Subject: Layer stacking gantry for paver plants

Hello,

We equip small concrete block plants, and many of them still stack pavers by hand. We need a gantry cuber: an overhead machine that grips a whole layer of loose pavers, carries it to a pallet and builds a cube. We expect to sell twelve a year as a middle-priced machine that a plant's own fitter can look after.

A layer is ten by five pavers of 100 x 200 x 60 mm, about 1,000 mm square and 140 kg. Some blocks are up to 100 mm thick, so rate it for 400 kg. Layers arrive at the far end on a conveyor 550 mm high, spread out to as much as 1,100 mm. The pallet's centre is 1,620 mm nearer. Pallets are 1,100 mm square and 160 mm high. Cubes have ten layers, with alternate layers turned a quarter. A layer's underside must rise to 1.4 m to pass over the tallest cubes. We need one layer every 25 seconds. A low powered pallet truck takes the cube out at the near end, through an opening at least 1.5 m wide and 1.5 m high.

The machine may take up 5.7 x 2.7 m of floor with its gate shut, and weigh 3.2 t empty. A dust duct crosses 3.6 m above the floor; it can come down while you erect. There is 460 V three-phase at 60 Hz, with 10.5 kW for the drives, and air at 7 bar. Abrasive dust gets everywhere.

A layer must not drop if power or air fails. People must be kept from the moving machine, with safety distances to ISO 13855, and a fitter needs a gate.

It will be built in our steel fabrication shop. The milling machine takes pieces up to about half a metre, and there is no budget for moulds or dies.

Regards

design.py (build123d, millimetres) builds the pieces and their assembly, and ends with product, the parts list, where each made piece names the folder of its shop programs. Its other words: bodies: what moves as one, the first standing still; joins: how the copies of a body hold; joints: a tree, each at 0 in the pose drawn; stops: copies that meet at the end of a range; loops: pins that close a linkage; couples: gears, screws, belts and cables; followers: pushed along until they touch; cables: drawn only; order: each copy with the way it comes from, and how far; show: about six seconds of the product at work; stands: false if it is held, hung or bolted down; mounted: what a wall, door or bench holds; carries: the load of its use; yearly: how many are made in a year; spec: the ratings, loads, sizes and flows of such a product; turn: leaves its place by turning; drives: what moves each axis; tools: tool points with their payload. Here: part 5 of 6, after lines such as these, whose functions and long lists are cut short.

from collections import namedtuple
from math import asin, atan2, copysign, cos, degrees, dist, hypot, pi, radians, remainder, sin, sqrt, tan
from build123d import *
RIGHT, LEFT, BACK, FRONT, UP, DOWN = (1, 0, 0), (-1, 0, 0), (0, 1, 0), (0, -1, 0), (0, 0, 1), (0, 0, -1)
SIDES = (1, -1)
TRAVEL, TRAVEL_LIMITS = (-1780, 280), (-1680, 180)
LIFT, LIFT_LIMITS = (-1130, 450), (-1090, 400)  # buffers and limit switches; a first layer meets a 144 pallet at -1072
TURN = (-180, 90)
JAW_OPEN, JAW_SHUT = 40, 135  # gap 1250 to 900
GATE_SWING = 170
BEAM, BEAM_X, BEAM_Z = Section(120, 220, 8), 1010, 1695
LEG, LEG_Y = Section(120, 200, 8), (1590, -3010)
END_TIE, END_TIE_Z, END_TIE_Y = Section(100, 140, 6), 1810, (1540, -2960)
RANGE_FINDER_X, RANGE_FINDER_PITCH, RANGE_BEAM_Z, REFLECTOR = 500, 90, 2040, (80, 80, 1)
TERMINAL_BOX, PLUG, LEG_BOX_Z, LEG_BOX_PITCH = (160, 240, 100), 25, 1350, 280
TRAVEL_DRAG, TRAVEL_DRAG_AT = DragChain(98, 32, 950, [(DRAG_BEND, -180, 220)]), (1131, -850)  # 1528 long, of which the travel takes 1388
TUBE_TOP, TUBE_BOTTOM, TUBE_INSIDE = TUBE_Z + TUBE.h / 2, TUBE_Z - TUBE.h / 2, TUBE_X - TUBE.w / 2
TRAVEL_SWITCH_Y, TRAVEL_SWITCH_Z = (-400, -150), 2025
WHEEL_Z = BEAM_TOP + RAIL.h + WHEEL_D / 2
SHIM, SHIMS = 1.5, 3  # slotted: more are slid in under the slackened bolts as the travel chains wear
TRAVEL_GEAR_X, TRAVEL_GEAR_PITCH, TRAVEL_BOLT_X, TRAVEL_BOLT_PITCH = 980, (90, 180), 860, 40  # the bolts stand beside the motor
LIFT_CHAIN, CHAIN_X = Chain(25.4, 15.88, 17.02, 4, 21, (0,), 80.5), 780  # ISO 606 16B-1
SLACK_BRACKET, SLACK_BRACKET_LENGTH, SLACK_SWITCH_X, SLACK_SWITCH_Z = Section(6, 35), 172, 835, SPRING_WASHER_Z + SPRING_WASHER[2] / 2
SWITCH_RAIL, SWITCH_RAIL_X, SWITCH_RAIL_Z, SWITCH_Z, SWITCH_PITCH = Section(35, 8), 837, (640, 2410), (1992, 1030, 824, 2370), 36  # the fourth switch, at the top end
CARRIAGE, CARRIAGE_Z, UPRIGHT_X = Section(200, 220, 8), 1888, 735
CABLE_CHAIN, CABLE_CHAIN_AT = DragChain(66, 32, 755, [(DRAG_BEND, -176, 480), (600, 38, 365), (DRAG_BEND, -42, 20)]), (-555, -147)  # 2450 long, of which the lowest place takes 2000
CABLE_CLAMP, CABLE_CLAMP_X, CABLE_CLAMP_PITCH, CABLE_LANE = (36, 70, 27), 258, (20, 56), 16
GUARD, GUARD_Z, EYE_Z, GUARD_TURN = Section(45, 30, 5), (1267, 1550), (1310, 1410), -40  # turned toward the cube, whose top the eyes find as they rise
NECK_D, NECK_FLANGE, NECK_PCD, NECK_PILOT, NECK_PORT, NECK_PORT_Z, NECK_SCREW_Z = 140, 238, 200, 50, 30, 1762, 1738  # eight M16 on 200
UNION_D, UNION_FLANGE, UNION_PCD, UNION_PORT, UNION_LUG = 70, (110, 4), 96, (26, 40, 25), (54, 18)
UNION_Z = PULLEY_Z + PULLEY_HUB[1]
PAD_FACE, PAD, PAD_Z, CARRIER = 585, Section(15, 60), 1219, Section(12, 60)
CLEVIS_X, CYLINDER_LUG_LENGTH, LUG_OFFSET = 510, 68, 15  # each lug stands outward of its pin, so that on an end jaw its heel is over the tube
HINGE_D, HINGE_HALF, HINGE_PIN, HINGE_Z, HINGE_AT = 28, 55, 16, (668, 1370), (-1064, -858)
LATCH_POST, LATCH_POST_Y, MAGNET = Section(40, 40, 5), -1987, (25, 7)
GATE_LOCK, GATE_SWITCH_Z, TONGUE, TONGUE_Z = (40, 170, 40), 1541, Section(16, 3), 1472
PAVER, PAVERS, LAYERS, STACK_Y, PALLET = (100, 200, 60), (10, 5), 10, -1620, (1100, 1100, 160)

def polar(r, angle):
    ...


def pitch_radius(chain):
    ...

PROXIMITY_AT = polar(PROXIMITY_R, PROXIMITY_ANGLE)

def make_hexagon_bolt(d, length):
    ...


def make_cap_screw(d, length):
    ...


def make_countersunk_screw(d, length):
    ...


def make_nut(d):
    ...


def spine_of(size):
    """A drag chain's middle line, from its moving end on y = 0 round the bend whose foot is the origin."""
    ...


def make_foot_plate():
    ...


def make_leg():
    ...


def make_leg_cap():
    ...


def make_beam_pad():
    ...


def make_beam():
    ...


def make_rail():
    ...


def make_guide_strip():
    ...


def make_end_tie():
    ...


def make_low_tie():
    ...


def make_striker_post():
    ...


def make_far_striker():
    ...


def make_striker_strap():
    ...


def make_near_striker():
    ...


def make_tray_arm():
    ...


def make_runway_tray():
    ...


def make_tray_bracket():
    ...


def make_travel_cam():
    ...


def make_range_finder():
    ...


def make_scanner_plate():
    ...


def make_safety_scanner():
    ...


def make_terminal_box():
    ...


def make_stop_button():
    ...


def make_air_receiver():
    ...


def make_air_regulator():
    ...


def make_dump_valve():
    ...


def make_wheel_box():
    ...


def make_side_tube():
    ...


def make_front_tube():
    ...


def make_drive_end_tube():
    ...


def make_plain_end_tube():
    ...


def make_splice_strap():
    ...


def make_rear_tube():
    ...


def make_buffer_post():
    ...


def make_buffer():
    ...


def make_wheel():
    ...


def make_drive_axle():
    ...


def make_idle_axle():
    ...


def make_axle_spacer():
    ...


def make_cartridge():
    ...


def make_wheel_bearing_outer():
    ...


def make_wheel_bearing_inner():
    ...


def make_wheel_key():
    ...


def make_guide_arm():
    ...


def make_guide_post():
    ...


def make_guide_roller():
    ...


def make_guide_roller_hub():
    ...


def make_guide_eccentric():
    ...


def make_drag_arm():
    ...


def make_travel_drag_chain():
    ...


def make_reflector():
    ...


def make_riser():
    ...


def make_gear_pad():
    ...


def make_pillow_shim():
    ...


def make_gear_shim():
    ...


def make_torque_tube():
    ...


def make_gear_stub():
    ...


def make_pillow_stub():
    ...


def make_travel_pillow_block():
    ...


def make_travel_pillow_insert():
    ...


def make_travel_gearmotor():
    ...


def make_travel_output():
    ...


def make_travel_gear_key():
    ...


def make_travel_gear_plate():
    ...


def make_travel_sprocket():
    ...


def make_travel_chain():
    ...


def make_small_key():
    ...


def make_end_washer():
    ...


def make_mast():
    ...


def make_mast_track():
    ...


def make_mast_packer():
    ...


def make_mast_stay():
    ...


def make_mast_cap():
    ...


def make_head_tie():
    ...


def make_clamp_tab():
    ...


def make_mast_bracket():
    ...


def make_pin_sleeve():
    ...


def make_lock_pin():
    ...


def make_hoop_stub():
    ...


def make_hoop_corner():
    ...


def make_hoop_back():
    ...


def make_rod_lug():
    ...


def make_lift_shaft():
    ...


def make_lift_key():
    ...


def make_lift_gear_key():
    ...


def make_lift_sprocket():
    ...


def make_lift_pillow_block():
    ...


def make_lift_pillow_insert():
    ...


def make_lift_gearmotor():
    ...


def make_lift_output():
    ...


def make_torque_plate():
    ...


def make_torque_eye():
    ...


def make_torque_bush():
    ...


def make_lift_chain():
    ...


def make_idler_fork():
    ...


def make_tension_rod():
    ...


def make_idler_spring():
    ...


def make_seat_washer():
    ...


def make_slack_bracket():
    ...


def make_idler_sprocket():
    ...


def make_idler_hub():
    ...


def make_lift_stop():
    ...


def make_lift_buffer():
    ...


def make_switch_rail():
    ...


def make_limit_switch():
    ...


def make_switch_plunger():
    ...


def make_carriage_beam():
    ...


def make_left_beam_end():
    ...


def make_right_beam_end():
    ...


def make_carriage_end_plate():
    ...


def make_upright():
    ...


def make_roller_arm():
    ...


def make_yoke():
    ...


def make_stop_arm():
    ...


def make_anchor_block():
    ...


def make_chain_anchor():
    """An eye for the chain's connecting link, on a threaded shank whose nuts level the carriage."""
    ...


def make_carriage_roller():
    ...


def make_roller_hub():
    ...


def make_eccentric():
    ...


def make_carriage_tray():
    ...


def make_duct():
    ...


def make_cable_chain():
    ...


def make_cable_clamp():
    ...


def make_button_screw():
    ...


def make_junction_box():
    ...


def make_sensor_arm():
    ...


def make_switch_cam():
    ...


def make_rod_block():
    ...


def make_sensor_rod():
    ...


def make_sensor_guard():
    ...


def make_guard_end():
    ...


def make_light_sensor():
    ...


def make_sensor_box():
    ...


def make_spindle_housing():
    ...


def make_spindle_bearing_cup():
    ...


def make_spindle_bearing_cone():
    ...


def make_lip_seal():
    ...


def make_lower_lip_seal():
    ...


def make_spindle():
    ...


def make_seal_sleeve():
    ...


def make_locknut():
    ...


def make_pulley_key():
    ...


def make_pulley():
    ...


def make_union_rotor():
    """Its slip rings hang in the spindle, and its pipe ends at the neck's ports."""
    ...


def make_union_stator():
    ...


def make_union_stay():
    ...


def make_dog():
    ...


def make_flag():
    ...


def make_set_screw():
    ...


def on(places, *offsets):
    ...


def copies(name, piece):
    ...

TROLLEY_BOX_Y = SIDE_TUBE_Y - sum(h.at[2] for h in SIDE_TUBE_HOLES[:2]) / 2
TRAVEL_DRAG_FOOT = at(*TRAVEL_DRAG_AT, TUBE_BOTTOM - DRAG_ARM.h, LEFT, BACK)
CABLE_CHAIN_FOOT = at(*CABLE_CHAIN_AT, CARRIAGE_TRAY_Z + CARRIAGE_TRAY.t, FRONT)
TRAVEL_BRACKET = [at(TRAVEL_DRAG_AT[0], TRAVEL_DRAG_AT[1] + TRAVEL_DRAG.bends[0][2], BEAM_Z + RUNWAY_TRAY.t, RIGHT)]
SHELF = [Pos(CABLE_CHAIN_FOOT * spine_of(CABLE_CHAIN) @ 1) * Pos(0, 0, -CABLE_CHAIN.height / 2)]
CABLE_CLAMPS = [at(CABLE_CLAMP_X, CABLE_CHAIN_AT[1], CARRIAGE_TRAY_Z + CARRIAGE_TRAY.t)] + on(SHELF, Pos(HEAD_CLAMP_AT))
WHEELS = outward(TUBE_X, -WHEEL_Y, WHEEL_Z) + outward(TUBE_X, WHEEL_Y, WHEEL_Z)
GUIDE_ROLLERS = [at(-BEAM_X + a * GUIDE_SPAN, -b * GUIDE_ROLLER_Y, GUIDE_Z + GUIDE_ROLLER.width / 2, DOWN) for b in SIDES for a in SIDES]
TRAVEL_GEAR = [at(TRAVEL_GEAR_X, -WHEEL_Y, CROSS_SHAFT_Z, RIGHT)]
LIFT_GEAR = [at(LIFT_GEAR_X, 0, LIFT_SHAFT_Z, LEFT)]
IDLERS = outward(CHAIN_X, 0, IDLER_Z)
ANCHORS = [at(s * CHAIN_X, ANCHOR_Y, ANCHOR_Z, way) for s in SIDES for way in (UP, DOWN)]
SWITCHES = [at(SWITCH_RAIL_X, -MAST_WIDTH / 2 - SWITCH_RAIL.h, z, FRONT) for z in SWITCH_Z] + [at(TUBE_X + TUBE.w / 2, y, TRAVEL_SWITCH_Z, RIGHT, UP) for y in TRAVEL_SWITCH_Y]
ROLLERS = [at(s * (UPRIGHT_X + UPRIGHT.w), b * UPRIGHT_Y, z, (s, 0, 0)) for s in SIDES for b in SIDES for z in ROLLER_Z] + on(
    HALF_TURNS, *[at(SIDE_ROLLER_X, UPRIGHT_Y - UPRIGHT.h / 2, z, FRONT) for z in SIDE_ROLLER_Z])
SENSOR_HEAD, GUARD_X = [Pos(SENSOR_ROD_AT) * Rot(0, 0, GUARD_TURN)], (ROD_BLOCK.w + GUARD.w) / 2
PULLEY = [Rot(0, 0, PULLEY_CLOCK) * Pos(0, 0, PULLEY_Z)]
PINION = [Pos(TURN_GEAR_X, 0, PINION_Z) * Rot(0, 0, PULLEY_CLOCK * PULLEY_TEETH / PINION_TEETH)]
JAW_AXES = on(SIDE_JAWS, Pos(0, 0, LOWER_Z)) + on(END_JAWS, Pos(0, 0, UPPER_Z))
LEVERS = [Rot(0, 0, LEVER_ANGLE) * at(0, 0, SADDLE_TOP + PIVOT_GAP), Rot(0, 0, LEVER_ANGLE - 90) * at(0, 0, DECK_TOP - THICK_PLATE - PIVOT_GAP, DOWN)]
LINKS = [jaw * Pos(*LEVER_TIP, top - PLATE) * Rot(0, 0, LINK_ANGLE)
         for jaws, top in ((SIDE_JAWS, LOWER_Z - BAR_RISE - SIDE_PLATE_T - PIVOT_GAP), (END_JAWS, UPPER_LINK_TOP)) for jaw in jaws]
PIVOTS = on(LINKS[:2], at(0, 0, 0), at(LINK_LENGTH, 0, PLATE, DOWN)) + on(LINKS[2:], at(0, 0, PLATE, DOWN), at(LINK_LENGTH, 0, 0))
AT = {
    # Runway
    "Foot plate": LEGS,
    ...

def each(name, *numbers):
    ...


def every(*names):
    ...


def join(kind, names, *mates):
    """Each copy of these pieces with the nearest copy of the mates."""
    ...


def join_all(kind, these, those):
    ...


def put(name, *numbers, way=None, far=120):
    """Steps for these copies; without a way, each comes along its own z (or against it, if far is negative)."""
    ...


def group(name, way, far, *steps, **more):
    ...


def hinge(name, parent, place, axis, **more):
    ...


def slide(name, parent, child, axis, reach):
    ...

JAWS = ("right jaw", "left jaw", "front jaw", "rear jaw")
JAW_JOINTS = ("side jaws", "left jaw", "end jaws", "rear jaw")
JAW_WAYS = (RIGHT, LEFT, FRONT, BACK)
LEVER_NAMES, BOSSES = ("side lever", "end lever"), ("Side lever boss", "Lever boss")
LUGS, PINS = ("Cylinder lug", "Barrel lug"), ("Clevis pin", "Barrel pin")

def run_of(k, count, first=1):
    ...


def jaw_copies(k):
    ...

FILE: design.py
def jaw_steps(k):
    n, out, inward = k % 2 + 1, JAW_WAYS[k], JAW_WAYS[k ^ 1]
    if k < 2:
        frame = put("Side jaw plate", n) + put("Side jaw arm", *run_of(k, 2), way=DOWN) + put("Pad angle", n, way=DOWN)
        facing = put("Side carrier", n, way=inward) + put("Side pad bolt", *run_of(k, 6)) + put("Side pad", n, way=inward)
    else:
        frame = (put("End jaw plate", n) + put("End jaw upright", *run_of(n - 1, 2), way=DOWN) + put("Frame tube", n, way=out) + put("Frame bar", n, way=out)
                 + put("Rear toe bar" if k % 2 else "Front toe bar", way=DOWN) + put("Link post", n) + put("Post rib", n, way=UP))
        facing = put("End carrier", n, way=inward) + put("End pad screw", *run_of(n - 1, 5)) + put("End pad", n, way=inward)
    blocks = [step for j in run_of(k, 4) for step in group(f"slide {j}", UP, 100, put("Slide block", j), put("Slide bush", j), put("Wiper", 2 * j - 1, 2 * j), put("Grease nipple", j))]
    return group(JAWS[k], out, 400, frame, put(LUGS[k % 2], k // 2 + 1), facing, blocks, put("Slide screw", *run_of(k, 8)))


def pair_steps(level):
    """Two jaws and their cylinder, which go in as one."""
    first = 2 * level
    return group(f"{JAW_JOINTS[first]} with cylinder", DOWN if level else UP, 520, jaw_steps(first), jaw_steps(first + 1),
                 unit(UP, 200, level + 1, "Cylinder barrel", "Piston rod"), put("Clevis pin", level + 1, far=105), put("Barrel pin", level + 1, far=165),
                 put("Clevis nut", level + 1, far=50), put("Nut", level + 10, far=50))


def unit(way, far, number, *names):
    return [{"put": [f"{name}-{number}" for name in names], "from": list(way), "travel": far}]


def link_steps(k, way, far):
    return group(f"link {k + 1}", way, far, put("Link", k + 1), put("Pivot bush", *run_of(k, 2), far=-40))


def lever_steps(level, way, far):
    lever = group(LEVER_NAMES[level], way, far, put("Lever", level + 1), put(BOSSES[level]), put("Lever bush", level + 1, far=-40))
    return lever + put("Lever cap", level + 1) + put("Lever screw", level + 1)


def wheel_steps(k):
    """The axle slides through the wheel up to its collar; a sleeve draws the inner bearing on, and the cartridges slip over both."""
    out, inward, bearing = (SIDES[k % 2], 0, 0), (-SIDES[k % 2], 0, 0), ("Wheel bearing outer", "Wheel bearing inner")
    axle = ("Drive axle", k + 1) if k < 2 else ("Idle axle", k - 1)
    return (put("Wheel", k + 1, way=DOWN, far=220) + group(f"axle {k + 1}", out, 220, put(*axle), put("Wheel key", k + 1), unit(out, 120, 2 * k + 1, *bearing))
            + put("Axle spacer", k + 1) + unit(inward, 100, 2 * k + 2, *bearing) + put("Cartridge", *run_of(k, 2)))


BODIES = {
    "runway": every("Beam"),
    "trolley": every("Wheel box", "Side tube", "Front tube", "Drive end tube", "Plain end tube", "Splice strap", "Rear tube", "Buffer post", "Buffer", "Cartridge",
                     "Buffer nut", "Guide eccentric", "Drag arm", "Travel drag chain", "Reflector", "Gear pad", "Pillow shim", "Gear shim", "Clamp tab", "Mast bracket",
                     "Wheel bearing outer", "Cartridge screw", "Guide arm", "Guide post", "Guide roller hub", "Guide roller bolt", "Riser", "Travel pillow block",
                     "Travel pillow bolt", "Travel gearmotor", "Travel gear plate", "Travel plate bolt", "Travel chain", "Mast", "Mast track", "Mast packer", "Mast stay", "Mast cap",
                     "Head tie", "Hoop stub", "Hoop corner", "Hoop back", "Rod lug", "Pin sleeve", "Lock pin", "Lift pillow block", "Lift pillow bolt", "Lift gearmotor",
                     "Torque plate", "Torque eye", "Torque bush", "Lift gear screw", "Torque bolt", "Lift chain", "Idler fork", "Tension rod", "Idler spring", "Seat washer",
                     "Idler hub", "Idler screw", "Lift stop", "Lift stop screw", "Lift buffer", "Slack bracket", "Switch rail", "Limit switch", "Switch screw")
    + each("Terminal box", 2) + each("Box bolt", 1, 2) + each("Gearbox screw", *run_of(0, 4)) + each("Nut", *run_of(0, 9)) + each("Proximity switch", 2)
    + each("Cable clamp", 2) + each("Button screw", *range(17, 25)) + each("Tray nut", 3, 4),
    **{f"wheel {k + 1}": each("Wheel", k + 1) + each("Wheel key", k + 1) + each("Axle spacer", k + 1) + each("Wheel bearing inner", *run_of(k, 2))
       + (each("Drive axle", k + 1) + each("Axle spacer", k + 5) + [f"{name}-{k + 3}" for name in ("Travel sprocket", "Small key", "End washer", "End bolt")]
          if k < 2 else each("Idle axle", k - 1)) for k in range(4)},
    **{f"guide roller {k}": each("Guide roller", k) for k in run_of(0, 4)},
    "cross shaft": every("Torque tube", "Gear stub", "Pillow stub", "Travel pillow insert", "Travel output", "Travel gear key")
    + [copy for name in ("Travel sprocket", "Small key", "End washer", "End bolt", "Set screw") for copy in each(name, 1, 2)],
    "lift shaft": every("Lift shaft", "Lift key", "Lift gear key", "Key screw", "Lift sprocket", "Lift pillow insert", "Lift output") + each("Set screw", *range(3, 8)),
    **{f"idler {k}": each("Idler sprocket", k) for k in (1, 2)},
    **{f"plunger {k}": each("Switch plunger", k) for k in run_of(0, len(SWITCHES))},
    "carriage": every("Carriage beam", "Left beam end", "Right beam end", "Carriage end plate", "Upright", "Roller arm", "Yoke", "Stop arm", "Anchor block", "Chain anchor", "Anchor nut",
                      "Roller hub", "Eccentric", "Roller bolt", "Post screw", "Carriage tray", "Duct", "Cable chain", "Junction box", "Sensor arm", "Switch cam",
                      "Rod block", "Rod bolt", "Guard block", "Sensor rod", "Sensor guard", "Guard end", "Light sensor", "Sensor box", "Spindle housing", "Housing screw",
                      "Spindle bearing cup", "Lip seal", "Lower lip seal", "Union stator", "Union stay", "Turn stop", "Bumper", "Proximity arm", "Gear post", "Turn gear plate",
                      "Turn gearmotor", "Belt")
    + each("Gearbox screw", *run_of(1, 4)) + each("Button screw", *run_of(0, 8), *run_of(3, 4), 30, 31, 32) + each("Fitting screw", *range(1, 11))
    + each("Cable clamp", 1) + each("Tray nut", 1, 2) + each("Proximity switch", 1) + each("Set screw", 9, 10),
    **{f"roller {k}": each("Carriage roller", k) for k in run_of(0, len(ROLLERS))},
    "pinion": every("Turn output", "Small pulley") + each("Small key", 5) + each("End washer", 5) + each("End bolt", 5),
    "clamp": every("Spindle", "Spindle bearing cone", "Seal sleeve", "Locknut", "Pulley key", "Pulley", "Union rotor", "Dog", "Dog screw", "Flag", "Neck", "Spindle screw",
                   "Neck bolt", "Deck", "Cross bar", "Web", "Stringer", "Guide bar", "Bar clamp", "Bar clamp screw", "Stop collar", "Collar screw", "Saddle tube", "Saddle plate",
                   "Lever pin", "Lever cap", "Lever screw", "Valve", "Pressure switch")
    + each("Button screw", *range(9, 13), 27, 28, 29) + each("Set screw", 8) + each("Fitting screw", *range(13, 19)),
    **{JAWS[k]: jaw_copies(k) + each("Pivot screw", 2 * k + 2) for k in range(4)},
    **{LEVER_NAMES[k]: each("Lever", k + 1) + each(BOSSES[k]) + each("Lever bush", k + 1) + each("Pivot screw", 4 * k + 1, 4 * k + 3) for k in range(2)},
    **{f"link {k + 1}": each("Link", k + 1) + each("Pivot bush", *run_of(k, 2)) for k in range(4)},
    "gate": every("Gate stile", "Gate rail", "Gate mesh", "Gate sign", "Gate tongue", "Hinge strap", "Hinge socket"),
    "top layer": each("Paver layer", LAYERS),
}

# Welds are MIG fillets, butts or (mesh, signs) tacks. Each weldment is painted before its bearings and rubber go on; the fences' seams to legs and beam
# are made on site and touched up
# Screws, set screws and nuts are fitted with removable thread locker, which is not listed
JOINS = [
    *join("weld", "Foot plate, Leg cap, Scanner plate", "Leg"), *join("weld", "Beam pad, Rail, Guide strip, Tray arm, Travel cam", "Beam"),
    *join_all("weld", each("End tie"), each("Beam")), *join_all("weld", each("Low tie"), each("Leg", 1, 2)),
    *join("weld", "Striker post", "End tie"), *join("weld", "Far striker, Near striker", "Striker post"),
    *[weld for k in range(2) for weld in join_all("weld", each("Runway tray", k + 1), each("Tray arm", *run_of(k, 2)))],
    *join("weld", "Wheel box, Mast packer, Mast stay, Drag arm, Gear pad", "Side tube"), *join("weld", "Drive end tube, Plain end tube, Guide arm, Riser", "Wheel box"),
    *join("weld", "Drive end tube, Plain end tube, Splice strap", "Front tube"), *join_all("weld", each("Front tube"), each("Buffer post", 3, 4)),
    *join_all("weld", each("Rear tube"), each("Wheel box", 3, 4) + each("Buffer post", 1, 2)), *join("weld", "Guide post", "Guide arm"),
    *join("weld", "Mast track, Mast packer, Mast stay, Mast cap, Hoop stub, Rod lug, Switch rail, Clamp tab, Pin sleeve", "Mast"), *join("weld", "Mast", "Head tie"),
    *join("weld", "Hoop corner", "Hoop stub"), *join("weld", "Hoop corner", "Hoop back"), *join("weld", "Slack bracket", "Rod lug"),
    *join("rests", "Lock pin", "Pin sleeve"), *join("glue", "Reflector", "Rear tube"), *join("press", "Wheel bearing inner", "Drive axle", "Idle axle"),
    *join("weld", "Gear stub, Pillow stub", "Torque tube"), *join("weld", "Torque eye", "Torque plate"), *join("press", "Torque bush", "Torque eye"),
    *join("weld", "Carriage beam, Carriage tray, Gear post", "Left beam end"), *join("weld", "Carriage beam, Carriage tray, Sensor arm, Turn stop", "Right beam end"),
    *join("weld", "Carriage end plate", "Left beam end", "Right beam end"), *join("weld", "Upright", "Carriage end plate"),
    *join("weld", "Upright, Anchor block", "Yoke"), *join("weld", "Roller arm, Stop arm, Anchor block", "Upright"), *join("weld", "Switch cam, Rod block", "Sensor arm"),
    *join("weld", "Guard block, Guard end", "Sensor guard"),
    *join("press", "Spindle bearing cup, Lip seal, Lower lip seal", "Spindle housing"), ["Spindle bearing cone-1", "Spindle-1", "press"],
    *join("weld", "Cross bar, Web", "Deck"), *join_all("weld", every("Web", "Stringer"), each("Cross bar")), *join("weld", "Saddle tube, Lever pin", "Saddle plate"),
    *[pair for bar, clamps in enumerate(((1, 2), (3, 4), run_of(1, 4), run_of(2, 4)), 1) for pair in join_all("clamp", each("Bar clamp", *clamps), each("Guide bar", bar))],
    *join("press", "Slide bush, Wiper", "Slide block"), *join("weld", "Side lever boss, Lever boss", "Lever"), *join("press", "Lever bush", "Lever"), *join("weld", "Post rib", "Link post"),
    *[[f"Pivot bush-{k}", f"Link-{(k + 1) // 2}", "press"] for k in run_of(0, len(PIVOTS))],
    *[weld for k, toe in enumerate(("Front toe bar", "Rear toe bar")) for weld in (
        *join_all("weld", each("Side jaw arm", *run_of(k, 2)), each("Side jaw plate", k + 1) + each("Pad angle", k + 1)),
        *join_all("weld", each("Side jaw plate", k + 1), each(LUGS[k], 1)),
        *join_all("weld", each("End jaw upright", *run_of(k, 2)), [f"{name}-{k + 1}" for name in ("End jaw plate", "Frame tube", "Frame bar")]),
        *join_all("weld", each("End jaw plate", k + 1), each(LUGS[k], 2) + [f"{name}-{k + 1}" for name in ("Link post", "Post rib", "Frame tube")]),
        *join_all("weld", each("Frame bar", k + 1), each(toe)))],
    *join("glue", "Side pad", "Side carrier"), *join("glue", "End pad", "End carrier"),
    *[[f"Post plate-{k}", f"{post}-1", "weld"] for k, post in enumerate(("Right post", "Fence leg", "Hinge post", "Latch post", "Hinge post", "Latch post"), 1)],
    *join_all("weld", each("Post plate", 5, 6), each("Beam", 2)), *join_all("weld", each("Left rail"), ["Hinge post-1", "Leg-2", "Stile-3", "Stile-4", "Left mesh-1", "Far mesh-2"]),
    *join_all("weld", every("Right low rail", "Right top rail"), ["Right post-1", "Leg-1", "Stile-1", "Stile-2", "Right mesh-1", "Far mesh-1"]),
    ["Right top rail-1", "Leg-3", "weld"], ["Fence leg-1", "Right low rail-1", "weld"],
    *join_all("weld", each("Near rail"), ["Latch post-1", "Leg-4", "Stile-5", "Stile-6", "Near mesh-1"]),
    ["Gate tongue-1", "Gate rail-2", "weld"], ["Gate sign-1", "Gate mesh-1", "weld"], ["Fence sign-1", "Left mesh-1", "weld"],
    *join_all("weld", each("Gate rail"), every("Gate stile", "Gate mesh")), *join_all("weld", each("Hinge strap"), each("Gate stile", 1)),
    *join("weld", "Hinge socket", "Hinge strap"), *join("weld", "Hinge pintle", "Hinge post"),
    *[[f"Paver layer-{k}", f"Paver layer-{k - 1}" if k > 1 else "Pallet-1", "rests"] for k in range(1, LAYERS)],
]

GRIP = PAD_FACE - PAVER[0] * PAVERS[0] / 2
JOINTS = [
    {**slide("travel", "runway", "trolley", BACK, TRAVEL), "at": [0, 0, WHEEL_Z], "lifts_off": True},
    {**slide("lift", "trolley", "carriage", UP, LIFT), "at": [0, 0, CARRIAGE_Z]},
    # The clamp clears the masts only with both jaw gaps under 1040; the cylinders' position transmitters free the turn no sooner.
    hinge("turn", "carriage", PULLEY[0], UP, moves="clamp", range=list(TURN), after={"side jaws": GRIP, "end jaws": GRIP}),
    *[{**slide(JAW_JOINTS[k], "clamp", JAWS[k], JAW_WAYS[k ^ 1], (-JAW_OPEN, JAW_SHUT)), "at": list((JAW_AXES[k] * Pos(CLEVIS_X, 0, 0)).position)} for k in range(4)],
    *[hinge(LEVER_NAMES[k], "clamp", LEVERS[k], UP) for k in range(2)],
    *[hinge(f"link {k + 1}", LEVER_NAMES[k // 2], LINKS[k], UP) for k in range(4)],
    *[hinge(f"wheel {k}", "trolley", place, LEFT) for k, place in enumerate(WHEELS, 1)],
    *[hinge(f"guide roller {k}", "trolley", place, UP) for k, place in enumerate(GUIDE_ROLLERS, 1)],
    hinge("cross shaft", "trolley", TRAVEL_GEAR[0], LEFT),
    hinge("lift shaft", "trolley", LIFT_GEAR[0], LEFT),
    *[hinge(f"idler {k}", "trolley", place, LEFT) for k, place in enumerate(IDLERS, 1)],
    *[{**slide(f"plunger {k}", "trolley", f"plunger {k}", Plane(place).x_dir, (0, 6)), "at": list(place.position)} for k, place in enumerate(SWITCHES, 1)],
    *[hinge(f"roller {k}", "carriage", place, Plane(place).z_dir) for k, place in enumerate(ROLLERS, 1)],
    hinge("pinion", "carriage", PINION[0], UP),
    hinge("gate", "runway", AT["Hinge pintle"][0], DOWN, range=[0, GATE_SWING], holds_by="hand"),  # shut, it is held by its magnet and lock
    {"name": "layer", "type": "turn-slide", "on": "runway", "moves": "top layer", "at": list(AT["Paver layer"][-1].position), "axis": list(UP), "range": [0, 400], "loose": True},
]

COUPLES = [
    *[{"follows": f"wheel {k + 1}", "drive": "travel", "between": [f"Wheel-{k + 1}", f"Rail-{k % 2 + 1}"], "friction": True} for k in range(4)],
    *[{"follows": f"guide roller {k + 1}", "drive": "travel", "between": [f"Guide roller-{k + 1}", f"Guide strip-{k % 2 + 1}"], "friction": True} for k in range(4)],
    *[{"follows": "cross shaft", "drive": f"wheel {k}", "between": each("Travel sprocket", k, k + 2), "belt": f"Travel chain-{k}"} for k in (1, 2)],
    *[{"follows": "lift shaft", "drive": "lift", "ratio": degrees(1 / pitch_radius(LIFT_CHAIN)), "between": [f"Lift sprocket-{k}", f"Chain anchor-{2 * k - 1}"], "belt": f"Lift chain-{k}"}
      for k in (1, 2)],
    *[{"follows": f"idler {k}", "drive": "lift shaft", "between": [f"Idler sprocket-{k}", f"Lift sprocket-{k}"], "belt": f"Lift chain-{k}"} for k in (1, 2)],
    *[{"follows": f"roller {k}", "drive": "lift", "between": [f"Carriage roller-{k}", f"Mast track-{(k + 1) // 2}"], "friction": True} for k in run_of(0, len(ROLLERS))],
    {"follows": "pinion", "drive": "turn", "between": ["Small pulley-1", "Pulley-1"], "belt": "Belt-1"},
]

CLAMP_STEPS = group(
    "clamp", DOWN, 1500,
    put("Deck"), put("Cross bar", way=DOWN), put("Stringer", way=DOWN), put("Web", 1), put("Web", 2, far=-120),
    group("spindle", UP, 100, put("Spindle"), put("Spindle bearing cone", 1, far=320), put("Neck", way=DOWN), put("Spindle screw")),
    put("Neck bolt", far=60), lever_steps(1, DOWN, 320),
    link_steps(2, DOWN, 300), link_steps(3, DOWN, 300), put("Pivot screw", 5, 7),
    put("Bar clamp", *range(5, 13), way=DOWN, far=250), put("Bar clamp screw", *range(9, 25)),
    pair_steps(1), put("Guide bar", 3, 4, far=1400), put("Pivot screw", 6, 8),
    group("saddle", DOWN, 300, put("Saddle plate"), put("Lever pin", way=DOWN), put("Saddle tube", way=UP), lever_steps(0, UP, 120),
          link_steps(0, UP, 100), link_steps(1, UP, 100), put("Pivot screw", 1, 3), put("Bar clamp", *run_of(0, 4), way=UP), put("Bar clamp screw", *run_of(0, 8)),
          pair_steps(0), put("Pivot screw", 2, 4)),
    put("Stop collar", way=UP, far=60), put("Guide bar", 1, 2, far=1400), put("Collar screw"),
    put("Valve"), put("Pressure switch"), put("Fitting screw", *range(13, 19)))

TURN_STEPS = [
    *unit(UP, 160, 2, "Spindle bearing cup", "Spindle bearing cone"), *put("Seal sleeve"), *put("Lip seal"), *put("Locknut"), *put("Pulley key", far=40),
    *group("pulley", UP, 120, put("Pulley"), put("Dog", way=DOWN), put("Dog screw"), put("Flag"), put("Button screw", *range(9, 13))), *put("Set screw", 8, far=40),
    *group("turn drive", UP, 150, unit(UP, 100, 1, "Turn gearmotor", "Turn output"), put("Turn gear plate", way=DOWN), put("Gearbox screw", *run_of(1, 4)),
           put("Small key", 5, far=30), put("Small pulley", way=DOWN), put("End washer", 5), put("End bolt", 5),
           [{"put": ["Belt-1"], "in_place": "wound"}]),  # the endless belt is hung on slack, and drawn tight by the plate's slots
    *put("Post screw"), *put("Proximity arm", way=UP), *put("Button screw", 7, 8), *put("Proximity switch", 1),
    *unit(UP, 400, 1, "Union rotor", "Union stator"), *put("Button screw", 27, 28, 29), *put("Union stay", way=BACK), *put("Button screw", 30, 31, 32),
    {"put": ["Cable chain-1"], "path": [[0, 0, 35], [0, -900, 0]]}, *put("Button screw", 5, 6, far=60), *put("Tray nut", 1, 2), *put("Cable clamp", 1), *put("Button screw", *run_of(3, 4)),
    *put("Duct", way=FRONT), *put("Button screw", *run_of(0, 4)),
]

CARRIAGE_STEPS = group(
    "carriage", DOWN, 1800,
    put("Carriage beam"), put("Left beam end", way=LEFT), put("Right beam end"), put("Carriage end plate"),
    put("Upright", 1, 2, way=RIGHT), put("Upright", 3, 4, way=LEFT), put("Yoke", far=-120),
    put("Roller arm"), put("Stop arm", 1, way=RIGHT), put("Stop arm", 2, way=LEFT), put("Anchor block"), put("Gear post"), put("Turn stop", way=UP), put("Carriage tray", way=FRONT),
    group("sensor arm", FRONT, 120, put("Sensor arm"), put("Rod block"), put("Switch cam", way=UP)),
    *[unit(Plane(place).z_dir, 70, k, "Carriage roller", "Roller hub") for k, place in enumerate(ROLLERS, 1)], put("Eccentric", far=70), put("Roller bolt", far=70),
    *[group(f"anchor {k}", Plane(place).z_dir, 120, put("Chain anchor", k), put("Anchor nut", 2 * k - 1, far=-100)) + put("Anchor nut", 2 * k, far=30) for k, place in enumerate(ANCHORS, 1)],
    put("Spindle housing", far=220), put("Housing screw"), put("Spindle bearing cup", 1, way=DOWN), put("Lower lip seal"),
    put("Bumper", far=40), put("Junction box"), put("Sensor box"), put("Fitting screw", *range(1, 7)),
    CLAMP_STEPS, TURN_STEPS)

TROLLEY_STEPS = group(
    "trolley", UP, 1500,
    put("Side tube", way=UP), put("Wheel box", 1, 2, way=FRONT), put("Wheel box", 3, 4, way=BACK), put("Rear tube", way=UP, far=200),
    group("front tube", UP, 200, put("Front tube"), put("Drive end tube"), put("Plain end tube"), put("Splice strap", way=FRONT)),
    put("Buffer post", way=DOWN), put("Drag arm", way=DOWN), put("Guide arm", way=DOWN), put("Guide post", way=DOWN), put("Riser", way=UP), put("Gear pad"),
    put("Mast packer", way=UP, far=200),
    *[group(f"mast {k}", (-SIDES[k - 1], 0, 0), 300, put("Mast", k), put("Mast track", 2 * k - 1, 2 * k, k + 4, way=(-SIDES[k - 1], 0, 0), far=200),
            put("Rod lug", *run_of(k - 1, 2), far=200), put("Mast cap", k, way=UP), put("Pin sleeve", k, k + 2, way=(SIDES[k - 1], 0, 0))) for k in (1, 2)],
    put("Switch rail", way=FRONT), put("Mast stay", far=300), put("Head tie", way=BACK), put("Clamp tab", way=FRONT), put("Slack bracket", way=LEFT),
    put("Hoop stub", way=DOWN), put("Hoop corner", way=DOWN), put("Hoop back", way=DOWN),
    *[wheel_steps(k) for k in range(4)], put("Cartridge screw", far=40), put("Buffer nut", way=DOWN), put("Buffer"),
    *[unit(DOWN, 100, k, "Guide roller", "Guide roller hub") for k in run_of(0, 4)], put("Guide eccentric"), put("Guide roller bolt"),
    *[put(name, k) for name in ("Pillow shim", "Gear shim") for k in run_of(0, SHIMS)],
    group("cross shaft", UP, 200,
          put("Torque tube"), put("Gear stub"), put("Pillow stub"), put("Travel gear key"), unit(LEFT, 200, 1, "Travel pillow block", "Travel pillow insert"),
          group("travel drive", RIGHT, 260, unit(UP, 100, 1, "Travel gearmotor", "Travel output"), put("Travel gear plate", way=DOWN), put("Gearbox screw", *run_of(0, 4))),
          put("Set screw", 1, 2), put("Small key", 1, 2, far=30), put("Travel sprocket", 1, 2), put("End washer", 1, 2), put("End bolt", 1, 2)),
    put("Travel pillow bolt"), put("Travel plate bolt"),
    put("Axle spacer", 5, 6, far=-120), put("Small key", 3, 4), put("Travel sprocket", 3, 4), put("End washer", 3, 4), put("End bolt", 3, 4),
    [{"put": each("Travel chain"), "in_place": "wound"}],
    *[put(name, k + first, way=(-SIDES[k - 1], 0, 0)) for name, first in (("Idler spring", 0), ("Seat washer", 0), ("Nut", 2), ("Nut", 4)) for k in (1, 2)],
    put("Tension rod", far=-1400), put("Nut", 7, 8, far=1100), put("Proximity switch", 2),
    group("lift shaft", UP, 200, put("Lift shaft"), put("Lift key"), put("Lift sprocket", far=420),
          *[unit((SIDES[k - 1], 0, 0), 350, k, "Lift pillow block", "Lift pillow insert") for k in (1, 2)], put("Set screw", *range(3, 7)), put("Key screw", 1, 2), put("Lift gear key")),
    put("Lift pillow bolt"),
    group("lift drive", LEFT, 260, unit(UP, 100, 1, "Lift gearmotor", "Lift output"),
          group("torque arm", RIGHT, 120, put("Torque plate"), put("Torque eye"), put("Torque bush")), put("Lift gear screw")),
    put("Torque bolt"), put("Nut", 9, far=200), put("Set screw", 7), put("Key screw", 3),
    *[group(f"lift stop {k}", way, 200, put("Lift stop", k), put("Lift buffer", k)) for k, way in ((2, LEFT), (4, RIGHT))], put("Lift stop screw", 3, 4, 7, 8),
    CARRIAGE_STEPS,
    put("Nut", 1, 2, far=-500), *[group(f"tensioner {k}", DOWN, 500, put("Idler fork", k), unit(DOWN, 200, k, "Idler sprocket", "Idler hub"), put("Idler screw", k)) for k in (1, 2)],
    *[group(f"lift stop {k}", DOWN, 220, put("Lift stop", k), put("Lift buffer", k)) for k in (1, 3)], put("Lift stop screw", 1, 2, 5, 6),
    [{"put": each("Lift chain"), "in_place": "wound"}],
    *[unit(Plane(place).z_dir, 120, k, "Limit switch", "Switch plunger") for k, place in enumerate(SWITCHES, 1)], put("Switch screw"),
    group("light sensor", DOWN, 120, put("Sensor guard"), put("Guard end", 1, way=DOWN), put("Guard end", 2), put("Guard block", way=(*polar(-1, GUARD_TURN), 0)),
          put("Light sensor"), put("Fitting screw", *range(7, 11)), put("Sensor rod", far=320), put("Set screw", 9, 10)),
    put("Rod bolt"), put("Terminal box", 2), put("Box bolt", 1, 2), put("Reflector"), [{"put": [f"Lock pin-{k}"], "path": [[0, 0, 130], [s * 400, 0, 0]]} for k, s in enumerate(SIDES, 1)],
    put("Cable clamp", 2), put("Mast bracket", way=UP), put("Travel drag chain", way=DOWN), put("Button screw", *range(17, 25)), put("Tray nut", 3, 4))

FENCE_STEPS = [
    *group("left fence", LEFT, 300, put("Hinge post"), put("Post plate", 3, way=DOWN), put("Post plate", 5), put("Left rail", way=BACK), put("Stile", 3, 4, way=LEFT),
           put("Left mesh"), put("Far mesh", 2), put("Fence sign"), put("Hinge pintle", way=FRONT)),
    *group("latch post", LEFT, 300, put("Latch post"), put("Post plate", 4, way=DOWN), put("Post plate", 6), put("Near rail"), put("Stile", 5, 6, way=LEFT), put("Near mesh")),
    *group("right fence", RIGHT, 300, put("Right post"), put("Right top rail", way=UP), put("Right low rail", way=BACK), put("Fence leg", way=DOWN),
           put("Post plate", 1, 2, way=DOWN), put("Stile", 1, 2, way=RIGHT), put("Right mesh"), put("Far mesh", 1)),
    *put("Gate magnet"), *put("Gate switch"), *put("Fitting screw", 11, 12),
    *group("gate", UP, 60, put("Gate stile"), put("Gate rail", 1, way=DOWN), put("Gate rail", 2, way=UP), put("Hinge strap"), put("Hinge socket", way=BACK),
           put("Gate mesh"), put("Gate sign"), put("Gate tongue"), turn={"at": [*HINGE_AT, 0], "axis": list(DOWN), "angle": 30}),
]

ORDER = [
    *put("Foot plate"), *put("Leg"), *put("Leg cap"), *put("Low tie", way=BACK, far=250), *put("Scanner plate", 1, way=RIGHT), *put("Scanner plate", 2, way=LEFT),
    *group("runway", UP, 200, put("Beam", way=UP), put("End tie", way=UP, far=250), put("Beam pad", way=DOWN), put("Rail", way=UP), put("Guide strip", way=UP), put("Travel cam"),
           put("Striker post"), put("Far striker"), put("Near striker"), put("Tray arm", way=DOWN), put("Runway tray", 1, way=UP), put("Runway tray", 2, way=UP)),
    *put("Beam bolt"), *put("Striker strap", way=FRONT), *put("Striker screw"), *put("Tray bracket", way=UP), *put("Button screw", 25, 26), *put("Tray nut", 5, 6),
    *FENCE_STEPS, *TROLLEY_STEPS,
    *put("Terminal box", 1), *put("Stop button"), *put("Safety scanner"), *put("Range finder"), *put("Box bolt", *range(3, 15)),
    {"put": ["Air receiver-1"], "path": [[-500, 0, 0], [0, 20, 0], [0, 0, 2400]]}, *put("Air regulator"),
    {"put": ["Dump valve-1"], "path": [[30, 0, 0], [0, 0, 200], [-600, 0, 0], [0, 0, 2400]]},
    *put("Pallet", way=FRONT, far=3200), *[step for k in run_of(0, LAYERS) for step in put("Paver layer", k)],
]


def cable(d, finish, *runs):
    """runs: a body, then the points at which the cable is tied to it; an Axis where a clamp sets its way too."""
    ties = [(body, tie) for body, *run in runs for tie in run]
    points = [tie.position if isinstance(tie, Axis) else Vector(tie) for _, tie in ties]
    spans = [Vector(), *((b - a) * (b - a).length for a, b in zip(points, points[1:])), Vector()]
    ways = [tie.direction if isinstance(tie, Axis) else (before + after).normalized() for (_, tie), before, after in zip(ties, spans, spans[1:])]
    return {"d": d, "finish": finish, "through": [[body, list(point), list(way)] for (body, _), point, way in zip(ties, points, ways)]}


def in_clamp(clamp, lane, way):
    return [Axis(clamp.position + Vector(-s * way[0] * CABLE_CLAMP[0] / 2, lane, CABLE_CHAIN.height / 2), way) for s in SIDES]


def in_drag_chain(foot, size, lane):
    """From its fixed end to its moving one."""
    spine = spine_of(size)
    count = round(spine.length / 50)
    return [(foot * Pos(spine @ (k / count)) * Pos(0, 0, -lane)).position for k in range(count, -1, -1)]


def travel_loop(x):
    """Along the runway's tray and through the drag chain to the trolley."""
    end = TRAVEL_BRACKET[0].position
    return [("runway", (x, 1380, 1620), (x, 1190, TRAY_FLOOR), (x, end.Y + 220, TRAY_FLOOR), (x, end.Y + 70, TRAY_FLOOR + 8)),
            ("trolley", *in_drag_chain(TRAVEL_DRAG_FOOT, TRAVEL_DRAG, x - end.X))]


def lift_loop(lane):
    """Up the right mast to its clamp, and through the drag chain to the clamp on the carriage's tray."""
    x, y, z = CABLE_CLAMPS[1].position + Vector(0, lane, CABLE_CHAIN.height / 2)
    return [("trolley", (1030 - lane, 220, 2330), (1010 - lane, -40, 2480), (975 - lane, y + 25, z - 45), (x + 90, y, z), *in_clamp(CABLE_CLAMPS[1], lane, LEFT)),
            ("carriage", Axis(SHELF[0].position + Vector(0, lane, CABLE_CHAIN.height / 2), LEFT), *in_drag_chain(CABLE_CHAIN_FOOT, CABLE_CHAIN, lane)[1:], *in_clamp(CABLE_CLAMPS[0], lane, RIGHT))]


def to_switch_box(lane):
    return [(906, -135 - lane, 1940), (915, -135 - lane, 2130), (1000 + lane, -60, 2150), (1025 + lane, 400, 2185), (1045, 475 + 2 * lane, 2215), Axis((1080, 505 + 2 * lane, TUBE_TOP + PLUG), DOWN)]


def to_union(s):
    """Under the carriage beam, and up behind the dog's sweep to a port of the rotary union."""
    lane, (x, y, z) = 9 * s, UNION_PORT
    return [(362 + lane, -170, 1900), (415 + lane, -175, 1835), (350 + lane, -145, 1780), (300 + lane, -70, 1768), (275 + lane, 90, 1768), (215 + lane, 165, 1830),
            (70 + lane, 265, 1980), (s * x, 262, UNION_Z - 15), (s * x, 200, UNION_Z + z), (s * x, y, UNION_Z + z)]

def in_guard(*points):
    return [place.position for place in on(SENSOR_HEAD, *map(Pos, points))]


def along_left_beam(lane):
    """Round the far end to the terminal box."""
    z = 1720 + lane
    return [(-1076, -1880, z), (-1076, 1740, z), (-1010, 1775, z), (-935, 1750, z + 5), (-850, 1610, z + 40), (-700, 1598, z + 40),
            (700, 1598, z + 40), (850, 1610, z + 40), (935, 1750, z + 5), (1010, 1775, z),
            (1110 + lane, 1775, 1640), (1120 + lane, 1650, 1530), (1120 + lane, 1640, LEG_BOX_TOP)]


def from_receiver(lane):
    return [(942, 1480, 1200 - lane), (944, 1690, 1180 - lane), (1080, 1700, 1160 - lane), (1120 + lane, 1630, 1180 - lane), (1120 + lane, 1620, LEG_BOX_BOTTOM)]


SHEATH, POWER, AIR = "#8d8b80 rubber", "black rubber", "#3f79b5 rubber"
TRAY_FLOOR, SWITCH_GLAND = BEAM_Z + 13, (SWITCH_RAIL_X + 43, -176)
LEG_BOX_TOP, LEG_BOX_BOTTOM = (LEG_BOX_Z + s * TERMINAL_BOX[1] / 2 for s in SIDES)

# The control cabinet stands apart; its leads plug into the terminal box on the far right leg.
# 460 V three-phase, fused at 32 A, from the cabinet's three inverters: lift 7.5 kW (13 A, 20 A peak; 4G4), travel 2.2 kW (4.3 A, 6.5 A peak; 4G1.5),
#   turn 0.75 kW (1.6 A, 2.7 A peak; 4G1). Each motor's hybrid cable also has the pair from its brake's contactor, a screened pair from its encoder
#   to the inverter, and the earth. The fans sit on the motors' shafts.
# 24 V, 5 A, from the cabinet's supply, in two branches, each fused at 2 A, the slip ring's rating. One feeds scanners, gate lock and range finder.
#   The other runs in the control cable with its 0 V: PLC inputs for the lift's two slow-down switches, the turn's proximity switch,
#   two light sensors, the pressure switches and the two jaw position transmitters. The range finder gives the travel's inverter the trolley's true place,
#   whatever the wheels slip. The two end switches of travel and of lift, and the slack switch, stop their inverter directly.
# Two stop buttons, the gate's lock and two scanners: two channels each to the safety relay. It takes the torque off all inverters, drops the brakes and cuts the safe 24 V.
#   The lock's solenoid frees the gate only at standstill. The scanners stand at opposite corners and watch the floor 4300 out from all four sides
#   (ISO 13855, 2.0 s), and so the open ends and the gaps under the fences. Drawn flat on their legs, they still need wedges that turn them 45 degrees toward the open ends.
# Safe 24 V, fused at 2 A, from the safety relay: both coils of the dump valve, and the PLC outputs of 0.5 A for the four valve coils. Without it the valves centre,
#   the hose is shut off and vented, and the check valves stop the jaws and keep the grip.
# Air at 7 bar: receiver, regulator, dump valve, blue hose 16 x 12 (3200 Nl/min against the jaws' 2200), rotary union, two valves, two black hoses from each
#   to its cylinder's rear and front ports.
CABLES = [
    # Lift, travel, turn and control cables from the leg to the trolley
    *[cable(d, finish, ("runway", (x, 1535, LEG_BOX_TOP + PLUG), (x, 1505, LEG_BOX_TOP + 80)), *travel_loop(x),
            ("trolley", (x, 200, 1946), (x, TROLLEY_BOX_Y - TERMINAL_BOX[1] / 2 - PLUG, 2005)))
      for x, d, finish in ((1097, 16, POWER), (1114, 13, POWER), (1128, 11, SHEATH), (1142, 11, SHEATH))],
    # Travel motor; lift motor, through the head tie
    cable(13, POWER, ("trolley", (1130, 375, TUBE_TOP + PLUG), (1125, 350, 2225), (1060, 100, 2240), (990, -240, 2422), (TRAVEL_GEAR_X, -497, 2423))),
    cable(16, POWER, ("trolley", (1125, 460, TUBE_TOP + PLUG), (1115, 440, 2250), (1010, 290, 2620), (940, 210, 2850), (850, 200, 2890), (-830, 200, 2890), (-895, 195, 2925),
                      (-903, 175, 3030), (-903, 150, 3190), (-925, 85, 3265), (-990, 85, 3270), (-1012, 160, 3240), (-1012, 326, 3215))),
    # Limit switches of the lift and of the travel, slack switch
    cable(7, SHEATH, ("trolley", (*SWITCH_GLAND, SWITCH_Z[0]), (922, -176, 2001), (943, -180, 2066), (905, -184, 2128), (863, -188, 2065), (890, -192, 2010), (940, -180, 1925),
                      (925, -160, 1850), *to_switch_box(0))),
    cable(7, SHEATH, ("trolley", (*SWITCH_GLAND, SWITCH_Z[1]), (930, -176, 1020), (957, -170, 964), (930, -155, 939), (906, -143, 1000), *to_switch_box(8))),
    cable(7, SHEATH, ("trolley", (*SWITCH_GLAND, SWITCH_Z[2]), (930, -176, 805), (960, -176, 715), (990, -165, 680), (995, -150, 730), (906, -127, 960), *to_switch_box(-8))),
    cable(7, SHEATH, ("trolley", (*SWITCH_GLAND, SWITCH_Z[3]), (945, -176, 2345), (1005, -140, 2190), *to_switch_box(16)[2:])),
    *[cable(7, SHEATH, ("trolley", (1068, y, TRAVEL_SWITCH_Z + 43), (1068, y + 15, 2120), (1040 + lane, y + 120, 2146), (1040 + lane, 330, 2150), (1070 + lane, 470, 2230),
                        (1100 + lane, 510, 2210), (1105 + lane, 515, TUBE_TOP + PLUG))) for y, lane in zip(TRAVEL_SWITCH_Y, (0, 10))],
    cable(5, SHEATH, ("trolley", (SLACK_SWITCH_X + 39, 0, SLACK_SWITCH_Z), (900, 0, SLACK_SWITCH_Z), (920, -20, 1755), (915, -110, 1900), (925, -122, 2130), *to_switch_box(-16)[2:])),
    # Turn and control cables to the carriage's junction box
    cable(11, SHEATH, ("trolley", (1085, 430, TUBE_TOP + PLUG), (1075, 405, 2235)), *lift_loop(CABLE_LANE), ("carriage", Axis((312, -133, 1965), UP), Axis((346, -135, 2025), RIGHT), Axis((382, -124, 1968), DOWN))),
    cable(11, SHEATH, ("trolley", (1100, 400, TUBE_TOP + PLUG), (1090, 375, 2230)), *lift_loop(0), ("carriage", (335, -163, 1955), (440, -165, 2035), Axis((478, -135, 2050), BACK), Axis((427, -124, 1968), DOWN))),
    # Turn motor, proximity switch, light sensors
    cable(11, SHEATH, ("carriage", (336, -124, 1912), (305, -118, 1935), (305, -105, 2000), (300, 90, 2008), (240, 112, 1960), (-240, 112, 1960), (-290, 190, 2100), (-300, 195, 2225), (-353, 195, 2243))),
    cable(5, SHEATH, ("carriage", (*PROXIMITY_AT, 2145), (205, -20, 2160), (247, -30, 2125), (252, -60, 2041), (300, -112, 1995), (365, -124, 1990), (378, -124, 1968))),
    cable(7, SHEATH, ("carriage", (480, -124, 1912), (517, -122, 1895), (566, -115, 1858), (604, -115, 1858), (660, -170, 1812), (695, -265, 1796), (780, -273, 1810), (823, -272, 1815))),
    cable(5, SHEATH, ("carriage", (832, -270, 1803), (806, -243, 1720), (800, -246, 1630), *in_guard((32, -24, 1555), (36, -3, 1470), (36, -3, EYE_Z[1] + 24)))),
    cable(5, SHEATH, ("carriage", (846, -270, 1803), (812, -239, 1720), (808, -248, 1630), *in_guard((54, -24, 1555), (58, -22, 1390), (48, -3, 1355), (48, -3, EYE_Z[0] + 24)))),
    # Air from the dump valve to the rotary union, and on to the valves
    cable(16, AIR, ("runway", (915, 1225, 1132), (980, 1205, 1090), (1010, 1085, 900), (890, 1005, 765), (780, 980, 663), (800, 985, 470), (980, 1080, 400), (1130, 1300, 700), (1162, 1430, 1450)),
          *travel_loop(1162), ("trolley", (1162, 200, 1955), (1162, 290, 2080), (1110, 300, 2230)), *lift_loop(-CABLE_LANE), ("carriage", *to_union(1))),
    cable(16, AIR, ("clamp", (14, 0, NECK_PORT_Z), (130, 0, 1760), (270, -150, 1736), (300, -250, 1736), (300, -310, 1714))),
    cable(12, POWER, ("clamp", (267, -325, 1700), (0, -300, 1705), (-267, -325, 1700))),
    # To the slip ring, and on to the pressure switch, valve coils and position transmitters
    cable(8, SHEATH, ("carriage", (336, -128, 1908), (312, -136, 1898), (320, -160, 1895), *to_union(-1))),
    cable(8, SHEATH, ("clamp", (-14, 0, NECK_PORT_Z), (-130, 0, 1755), (-330, -180, 1745), (-405, -220, 1745), (-420, -225, 1644))),
    cable(6, SHEATH, ("clamp", (-420, -242, 1644), (-410, -280, 1700), (-375, -360, 1715), (-333, -368, 1718))),
    cable(6, SHEATH, ("clamp", (-432, -242, 1644), (-420, -300, 1690), (-340, -388, 1724), (0, -388, 1707), (260, -388, 1731), (350, -385, 1726), (360, -368, 1712), (333, -368, 1712))),
    cable(5, SHEATH, ("clamp", (-420, -197, 1610), (-470, -160, 1612)), ("left jaw", (-590, -110, 1570), (-550, -80, 1520), (-470, -75, 1495), (-410, -74, 1483))),
    cable(5, SHEATH, ("clamp", (-420, -208, 1644), (-415, -170, 1700), (-408, 280, 1712), (-260, 500, 1715)), ("rear jaw", (-110, 590, 1700), (-80, 550, 1660), (-75, 470, 1635), (-74, 410, 1623))),
    # Hoses to the cylinders
    cable(12, POWER, ("clamp", (-333, -345, 1712), (-430, -310, 1722), (-480, -150, 1708)), ("left jaw", (-570, -70, 1685), (-615, -15, 1600), (-560, 0, 1545), (-462, 0, 1543))),
    cable(12, POWER, ("clamp", (-333, -325, 1695), (-445, -290, 1690), (-465, -130, 1650)), ("left jaw", (-540, 25, 1610), (-580, 70, 1550), (-520, 78, 1505), (-400, 78, 1465), (3, 78, 1465))),
    *[cable(12, POWER, ("clamp", (333, -335, z), (412, -280, z), (412, 280, z), (260, 500, z + 5)), ("rear jaw", *tail))
      for z, tail in ((1712, [(70, 600, 1700), (0, 535, 1685), (0, 462, 1683)]), (1695, [(140, 590, 1670), (78, 520, 1645), (78, 400, 1605), (78, -3, 1605)]))],
    # Sensing tubes from each valve's closing line to the pressure switch
    cable(6, POWER, ("clamp", (-320, -310, 1690), (-360, -283, 1688), (-418, -278, 1650), (-420, -253, 1620))),
    cable(6, POWER, ("clamp", (280, -310, 1700), (230, -285, 1700), (-270, -285, 1700), (-365, -295, 1680), (-432, -285, 1630), (-432, -253, 1600))),
    # Stop buttons, gate lock, scanners
    cable(7, SHEATH, ("runway", (1100, LEG_Y[1], LEG_BOX_Z + 40), (1150, -3030, 1560), (1188, -2860, TRAY_FLOOR), (1188, 1190, TRAY_FLOOR), (1175, 1560, 1560), (1155, 1570, LEG_BOX_TOP))),
    cable(7, SHEATH, ("runway", (-1100, LEG_Y[1], LEG_BOX_Z + 40), (-1090, -2980, 1540), (-1080, -2820, 1640), (-1076, -2730, 1730), *along_left_beam(10))),
    cable(8, SHEATH, ("runway", (-1072, LATCH_POST_Y, GATE_SWITCH_Z + GATE_LOCK[1] / 2), (-1076, -1965, 1685), *along_left_beam(0))),
    cable(7, SHEATH, ("runway", (1110, 1714, 190), (1090, 1660, 200), (1086, 1620, 300), (1080, 1600, 1100), (1095, 1590, LEG_BOX_BOTTOM))),
    cable(7, SHEATH, ("runway", (-1110, -3134, 190), (-1090, -3080, 200), (-1086, -2970, 300), (-1076, -2945, 1520), (-1076, -2830, 1625), (-1076, -2750, 1740), *along_left_beam(20))),
    # Range finder, air pressure switch, dump valve
    cable(6, SHEATH, ("runway", (RANGE_FINDER_X, END_TIE_Y[0] + 50, RANGE_BEAM_Z), (520, 1630, 1990), (680, 1604, 1810), *along_left_beam(30)[7:])),
    cable(6, SHEATH, ("runway", (827, 1225, 1210), (910, 1275, 1220), *from_receiver(0))),
    cable(7, SHEATH, ("runway", (885, 1300, 1132), (905, 1380, 1150), *from_receiver(12))),
]

if __name__ == "__main__":
    assembly = Compound(children=[
        *copies("Foot plate", make_foot_plate()),  # Foot plate
        *copies("Leg", make_leg()),  # Leg
        *copies("Leg cap", make_leg_cap()),  # Leg cap
        *copies("Beam pad", make_beam_pad()),  # Beam pad
        *copies("Beam bolt", make_hexagon_bolt(20, 40)),  # Beam bolt
        *copies("Beam", make_beam()),  # Beam
        *copies("Rail", make_rail()),  # Rail
        *copies("Guide strip", make_guide_strip()),  # Guide strip
        *copies("End tie", make_end_tie()),  # End tie
        *copies("Low tie", make_low_tie()),  # Low tie
        *copies("Striker post", make_striker_post()),  # Striker post
        *copies("Far striker", make_far_striker()),  # Far striker
        *copies("Striker strap", make_striker_strap()),  # Striker strap
        *copies("Striker screw", make_countersunk_screw(10, 30)),  # Striker screw
        *copies("Near striker", make_near_striker()),  # Near striker
        *copies("Tray arm", make_tray_arm()),  # Tray arm
        *copies("Runway tray", make_runway_tray()),  # Runway tray
        *copies("Tray bracket", make_tray_bracket()),  # Tray bracket
        *copies("Travel cam", make_travel_cam()),  # Travel cam
        *copies("Range finder", make_range_finder()),  # Range finder
        *copies("Scanner plate", make_scanner_plate()),  # Scanner plate
        *copies("Safety scanner", make_safety_scanner()),  # Safety scanner
        *copies("Terminal box", make_terminal_box()),  # Terminal box
        *copies("Stop button", make_stop_button()),  # Stop button
        *copies("Box bolt", make_hexagon_bolt(8, 12)),  # Box bolt
        *copies("Air receiver", make_air_receiver()),  # Air receiver
        *copies("Air regulator", make_air_regulator()),  # Air regulator
        *copies("Dump valve", make_dump_valve()),  # Dump valve
        *copies("Wheel box", make_wheel_box()),  # Wheel box
        *copies("Side tube", make_side_tube()),  # Side tube
        *copies("Front tube", make_front_tube()),  # Front tube
        *copies("Drive end tube", make_drive_end_tube()),  # Drive end tube
        *copies("Plain end tube", make_plain_end_tube()),  # Plain end tube
        *copies("Splice strap", make_splice_strap()),  # Splice strap
        *copies("Rear tube", make_rear_tube()),  # Rear tube
        *copies("Buffer post", make_buffer_post()),  # Buffer post
        *copies("Buffer", make_buffer()),  # Buffer
        *copies("Buffer nut", make_nut(12)),  # Buffer nut
        *copies("Wheel", make_wheel()),  # Wheel
        *copies("Drive axle", make_drive_axle()),  # Drive axle
        *copies("Idle axle", make_idle_axle()),  # Idle axle
        *copies("Axle spacer", make_axle_spacer()),  # Axle spacer
        *copies("Cartridge", make_cartridge()),  # Cartridge
        *copies("Wheel bearing outer", make_wheel_bearing_outer()),  # Wheel bearing outer
        *copies("Wheel bearing inner", make_wheel_bearing_inner()),  # Wheel bearing inner
        *copies("Cartridge screw", make_cap_screw(8, 20)),  # Cartridge screw
        *copies("Wheel key", make_wheel_key()),  # Wheel key
        *copies("Guide arm", make_guide_arm()),  # Guide arm
        *copies("Guide post", make_guide_post()),  # Guide post
        *copies("Guide roller", make_guide_roller()),  # Guide roller
        *copies("Guide roller hub", make_guide_roller_hub()),  # Guide roller hub
        *copies("Guide eccentric", make_guide_eccentric()),  # Guide eccentric
        *copies("Guide roller bolt", make_hexagon_bolt(20, 60)),  # Guide roller bolt
        *copies("Drag arm", make_drag_arm()),  # Drag arm
        *copies("Travel drag chain", make_travel_drag_chain()),  # Travel drag chain
        *copies("Reflector", make_reflector()),  # Reflector
        *copies("Riser", make_riser()),  # Riser
        *copies("Gear pad", make_gear_pad()),  # Gear pad
        *copies("Pillow shim", make_pillow_shim()),  # Pillow shim
        *copies("Gear shim", make_gear_shim()),  # Gear shim
        *copies("Torque tube", make_torque_tube()),  # Torque tube
        *copies("Gear stub", make_gear_stub()),  # Gear stub
        *copies("Pillow stub", make_pillow_stub()),  # Pillow stub
        *copies("Travel pillow block", make_travel_pillow_block()),  # Travel pillow block
        *copies("Travel pillow insert", make_travel_pillow_insert()),  # Travel pillow insert
        *copies("Travel pillow bolt", make_hexagon_bolt(14, 45)),  # Travel pillow bolt
        *copies("Travel gearmotor", make_travel_gearmotor()),  # Travel gearmotor
        *copies("Travel output", make_travel_output()),  # Travel output
        *copies("Travel gear key", make_travel_gear_key()),  # Travel gear key
        *copies("Travel gear plate", make_travel_gear_plate()),  # Travel gear plate
        *copies("Travel plate bolt", make_hexagon_bolt(8, 30)),  # Travel plate bolt
        *copies("Gearbox screw", make_countersunk_screw(10, 30)),  # Gearbox screw
        *copies("Travel sprocket", make_travel_sprocket()),  # Travel sprocket
        *copies("Travel chain", make_travel_chain()),  # Travel chain
        *copies("Small key", make_small_key()),  # Small key
        *copies("End washer", make_end_washer()),  # End washer
        *copies("End bolt", make_hexagon_bolt(10, 20)),  # End bolt
        *copies("Mast", make_mast()),  # Mast
        *copies("Mast track", make_mast_track()),  # Mast track
        *copies("Mast packer", make_mast_packer()),  # Mast packer
        *copies("Mast stay", make_mast_stay()),  # Mast stay
        *copies("Mast cap", make_mast_cap()),  # Mast cap
        *copies("Head tie", make_head_tie()),  # Head tie
        *copies("Clamp tab", make_clamp_tab()),  # Clamp tab
        *copies("Mast bracket", make_mast_bracket()),  # Mast bracket
        *copies("Pin sleeve", make_pin_sleeve()),  # Pin sleeve
        *copies("Lock pin", make_lock_pin()),  # Lock pin
        *copies("Hoop stub", make_hoop_stub()),  # Hoop stub
        *copies("Hoop corner", make_hoop_corner()),  # Hoop corner
        *copies("Hoop back", make_hoop_back()),  # Hoop back
        *copies("Rod lug", make_rod_lug()),  # Rod lug
        *copies("Lift shaft", make_lift_shaft()),  # Lift shaft
        *copies("Lift key", make_lift_key()),  # Lift key
        *copies("Lift gear key", make_lift_gear_key()),  # Lift gear key
        *copies("Key screw", make_set_screw()),  # Key screw
        *copies("Lift sprocket", make_lift_sprocket()),  # Lift sprocket
        *copies("Lift pillow block", make_lift_pillow_block()),  # Lift pillow block
        *copies("Lift pillow insert", make_lift_pillow_insert()),  # Lift pillow insert
        *copies("Lift pillow bolt", make_hexagon_bolt(16, 40)),  # Lift pillow bolt
        *copies("Lift gearmotor", make_lift_gearmotor()),  # Lift gearmotor
        *copies("Lift output", make_lift_output()),  # Lift output
        *copies("Torque plate", make_torque_plate()),  # Torque plate
        *copies("Torque eye", make_torque_eye()),  # Torque eye
        *copies("Torque bush", make_torque_bush()),  # Torque bush
        *copies("Lift gear screw", make_countersunk_screw(12, 30)),  # Lift gear screw
        *copies("Torque bolt", make_hexagon_bolt(20, 80)),  # Torque bolt
        *copies("Lift chain", make_lift_chain()),  # Lift chain
        *copies("Idler fork", make_idler_fork()),  # Idler fork
        *copies("Tension rod", make_tension_rod()),  # Tension rod
        *copies("Idler spring", make_idler_spring()),  # Idler spring
        *copies("Seat washer", make_seat_washer()),  # Seat washer
        *copies("Nut", make_nut(20)),  # Nut
        *copies("Idler sprocket", make_idler_sprocket()),  # Idler sprocket
        *copies("Idler hub", make_idler_hub()),  # Idler hub
        *copies("Idler screw", make_cap_screw(16, 50)),  # Idler screw
        *copies("Lift stop", make_lift_stop()),  # Lift stop
        *copies("Lift stop screw", make_cap_screw(12, 30)),  # Lift stop screw
        *copies("Lift buffer", make_lift_buffer()),  # Lift buffer
        *copies("Slack bracket", make_slack_bracket()),  # Slack bracket
        *copies("Switch rail", make_switch_rail()),  # Switch rail
        *copies("Limit switch", make_limit_switch()),  # Limit switch
        *copies("Switch plunger", make_switch_plunger()),  # Switch plunger
        *copies("Switch screw", make_cap_screw(5, 30)),  # Switch screw
        *copies("Carriage beam", make_carriage_beam()),  # Carriage beam
        *copies("Left beam end", make_left_beam_end()),  # Left beam end
        *copies("Right beam end", make_right_beam_end()),  # Right beam end
        *copies("Carriage end plate", make_carriage_end_plate()),  # Carriage end plate
        *copies("Upright", make_upright()),  # Upright
        *copies("Roller arm", make_roller_arm()),  # Roller arm
        *copies("Yoke", make_yoke()),  # Yoke
        *copies("Stop arm", make_stop_arm()),  # Stop arm
        *copies("Anchor block", make_anchor_block()),  # Anchor block
        *copies("Chain anchor", make_chain_anchor()),  # Chain anchor
        *copies("Anchor nut", make_nut(16)),  # Anchor nut
        *copies("Carriage roller", make_carriage_roller()),  # Carriage roller
        *copies("Roller hub", make_roller_hub()),  # Roller hub
        *copies("Eccentric", make_eccentric()),  # Eccentric
        *copies("Roller bolt", make_hexagon_bolt(12, 50)),  # Roller bolt
        *copies("Carriage tray", make_carriage_tray()),  # Carriage tray
        *copies("Duct", make_duct()),  # Duct
        *copies("Cable chain", make_cable_chain()),  # Cable chain
        *copies("Tray nut", make_nut(6)),  # Tray nut
        *copies("Cable clamp", make_cable_clamp()),  # Cable clamp
        *copies("Button screw", make_button_screw()),  # Button screw
        *copies("Junction box", make_junction_box()),  # Junction box
        *copies("Sensor arm", make_sensor_arm()),  # Sensor arm
        *copies("Switch cam", make_switch_cam()),  # Switch cam
        *copies("Rod block", make_rod_block()),  # Rod block
        *copies("Guard block", make_rod_block()),  # Guard block
        *copies("Rod bolt", make_hexagon_bolt(8, 20)),  # Rod bolt
        *copies("Sensor rod", make_sensor_rod()),  # Sensor rod
        *copies("Sensor guard", make_sensor_guard()),  # Sensor guard
        *copies("Guard end", make_guard_end()),  # Guard end
        *copies("Light sensor", make_light_sensor()),  # Light sensor
        *copies("Sensor box", make_sensor_box()),  # Sensor box
        *copies("Fitting screw", make_cap_screw(5, 30)),  # Fitting screw
        *copies("Spindle housing", make_spindle_housing()),  # Spindle housing
        *copies("Housing screw", make_cap_screw(8, 25)),  # Housing screw
        *copies("Spindle bearing cup", make_spindle_bearing_cup()),  # Spindle bearing cup
        *copies("Spindle bearing cone", make_spindle_bearing_cone()),  # Spindle bearing cone
        *copies("Lip seal", make_lip_seal()),  # Lip seal
        *copies("Lower lip seal", make_lower_lip_seal()),  # Lower lip seal
        *copies("Spindle", make_spindle()),  # Spindle
        *copies("Seal sleeve", make_seal_sleeve()),  # Seal sleeve
        *copies("Locknut", make_locknut()),  # Locknut
        *copies("Pulley key", make_pulley_key()),  # Pulley key
        *copies("Pulley", make_pulley()),  # Pulley
        *copies("Union rotor", make_union_rotor()),  # Union rotor
        *copies("Union stator", make_union_stator()),  # Union stator
        *copies("Union stay", make_union_stay()),  # Union stay
        *copies("Dog", make_dog()),  # Dog
        *copies("Dog screw", make_cap_screw(10, 40)),  # Dog screw
        *copies("Flag", make_flag()),  # Flag
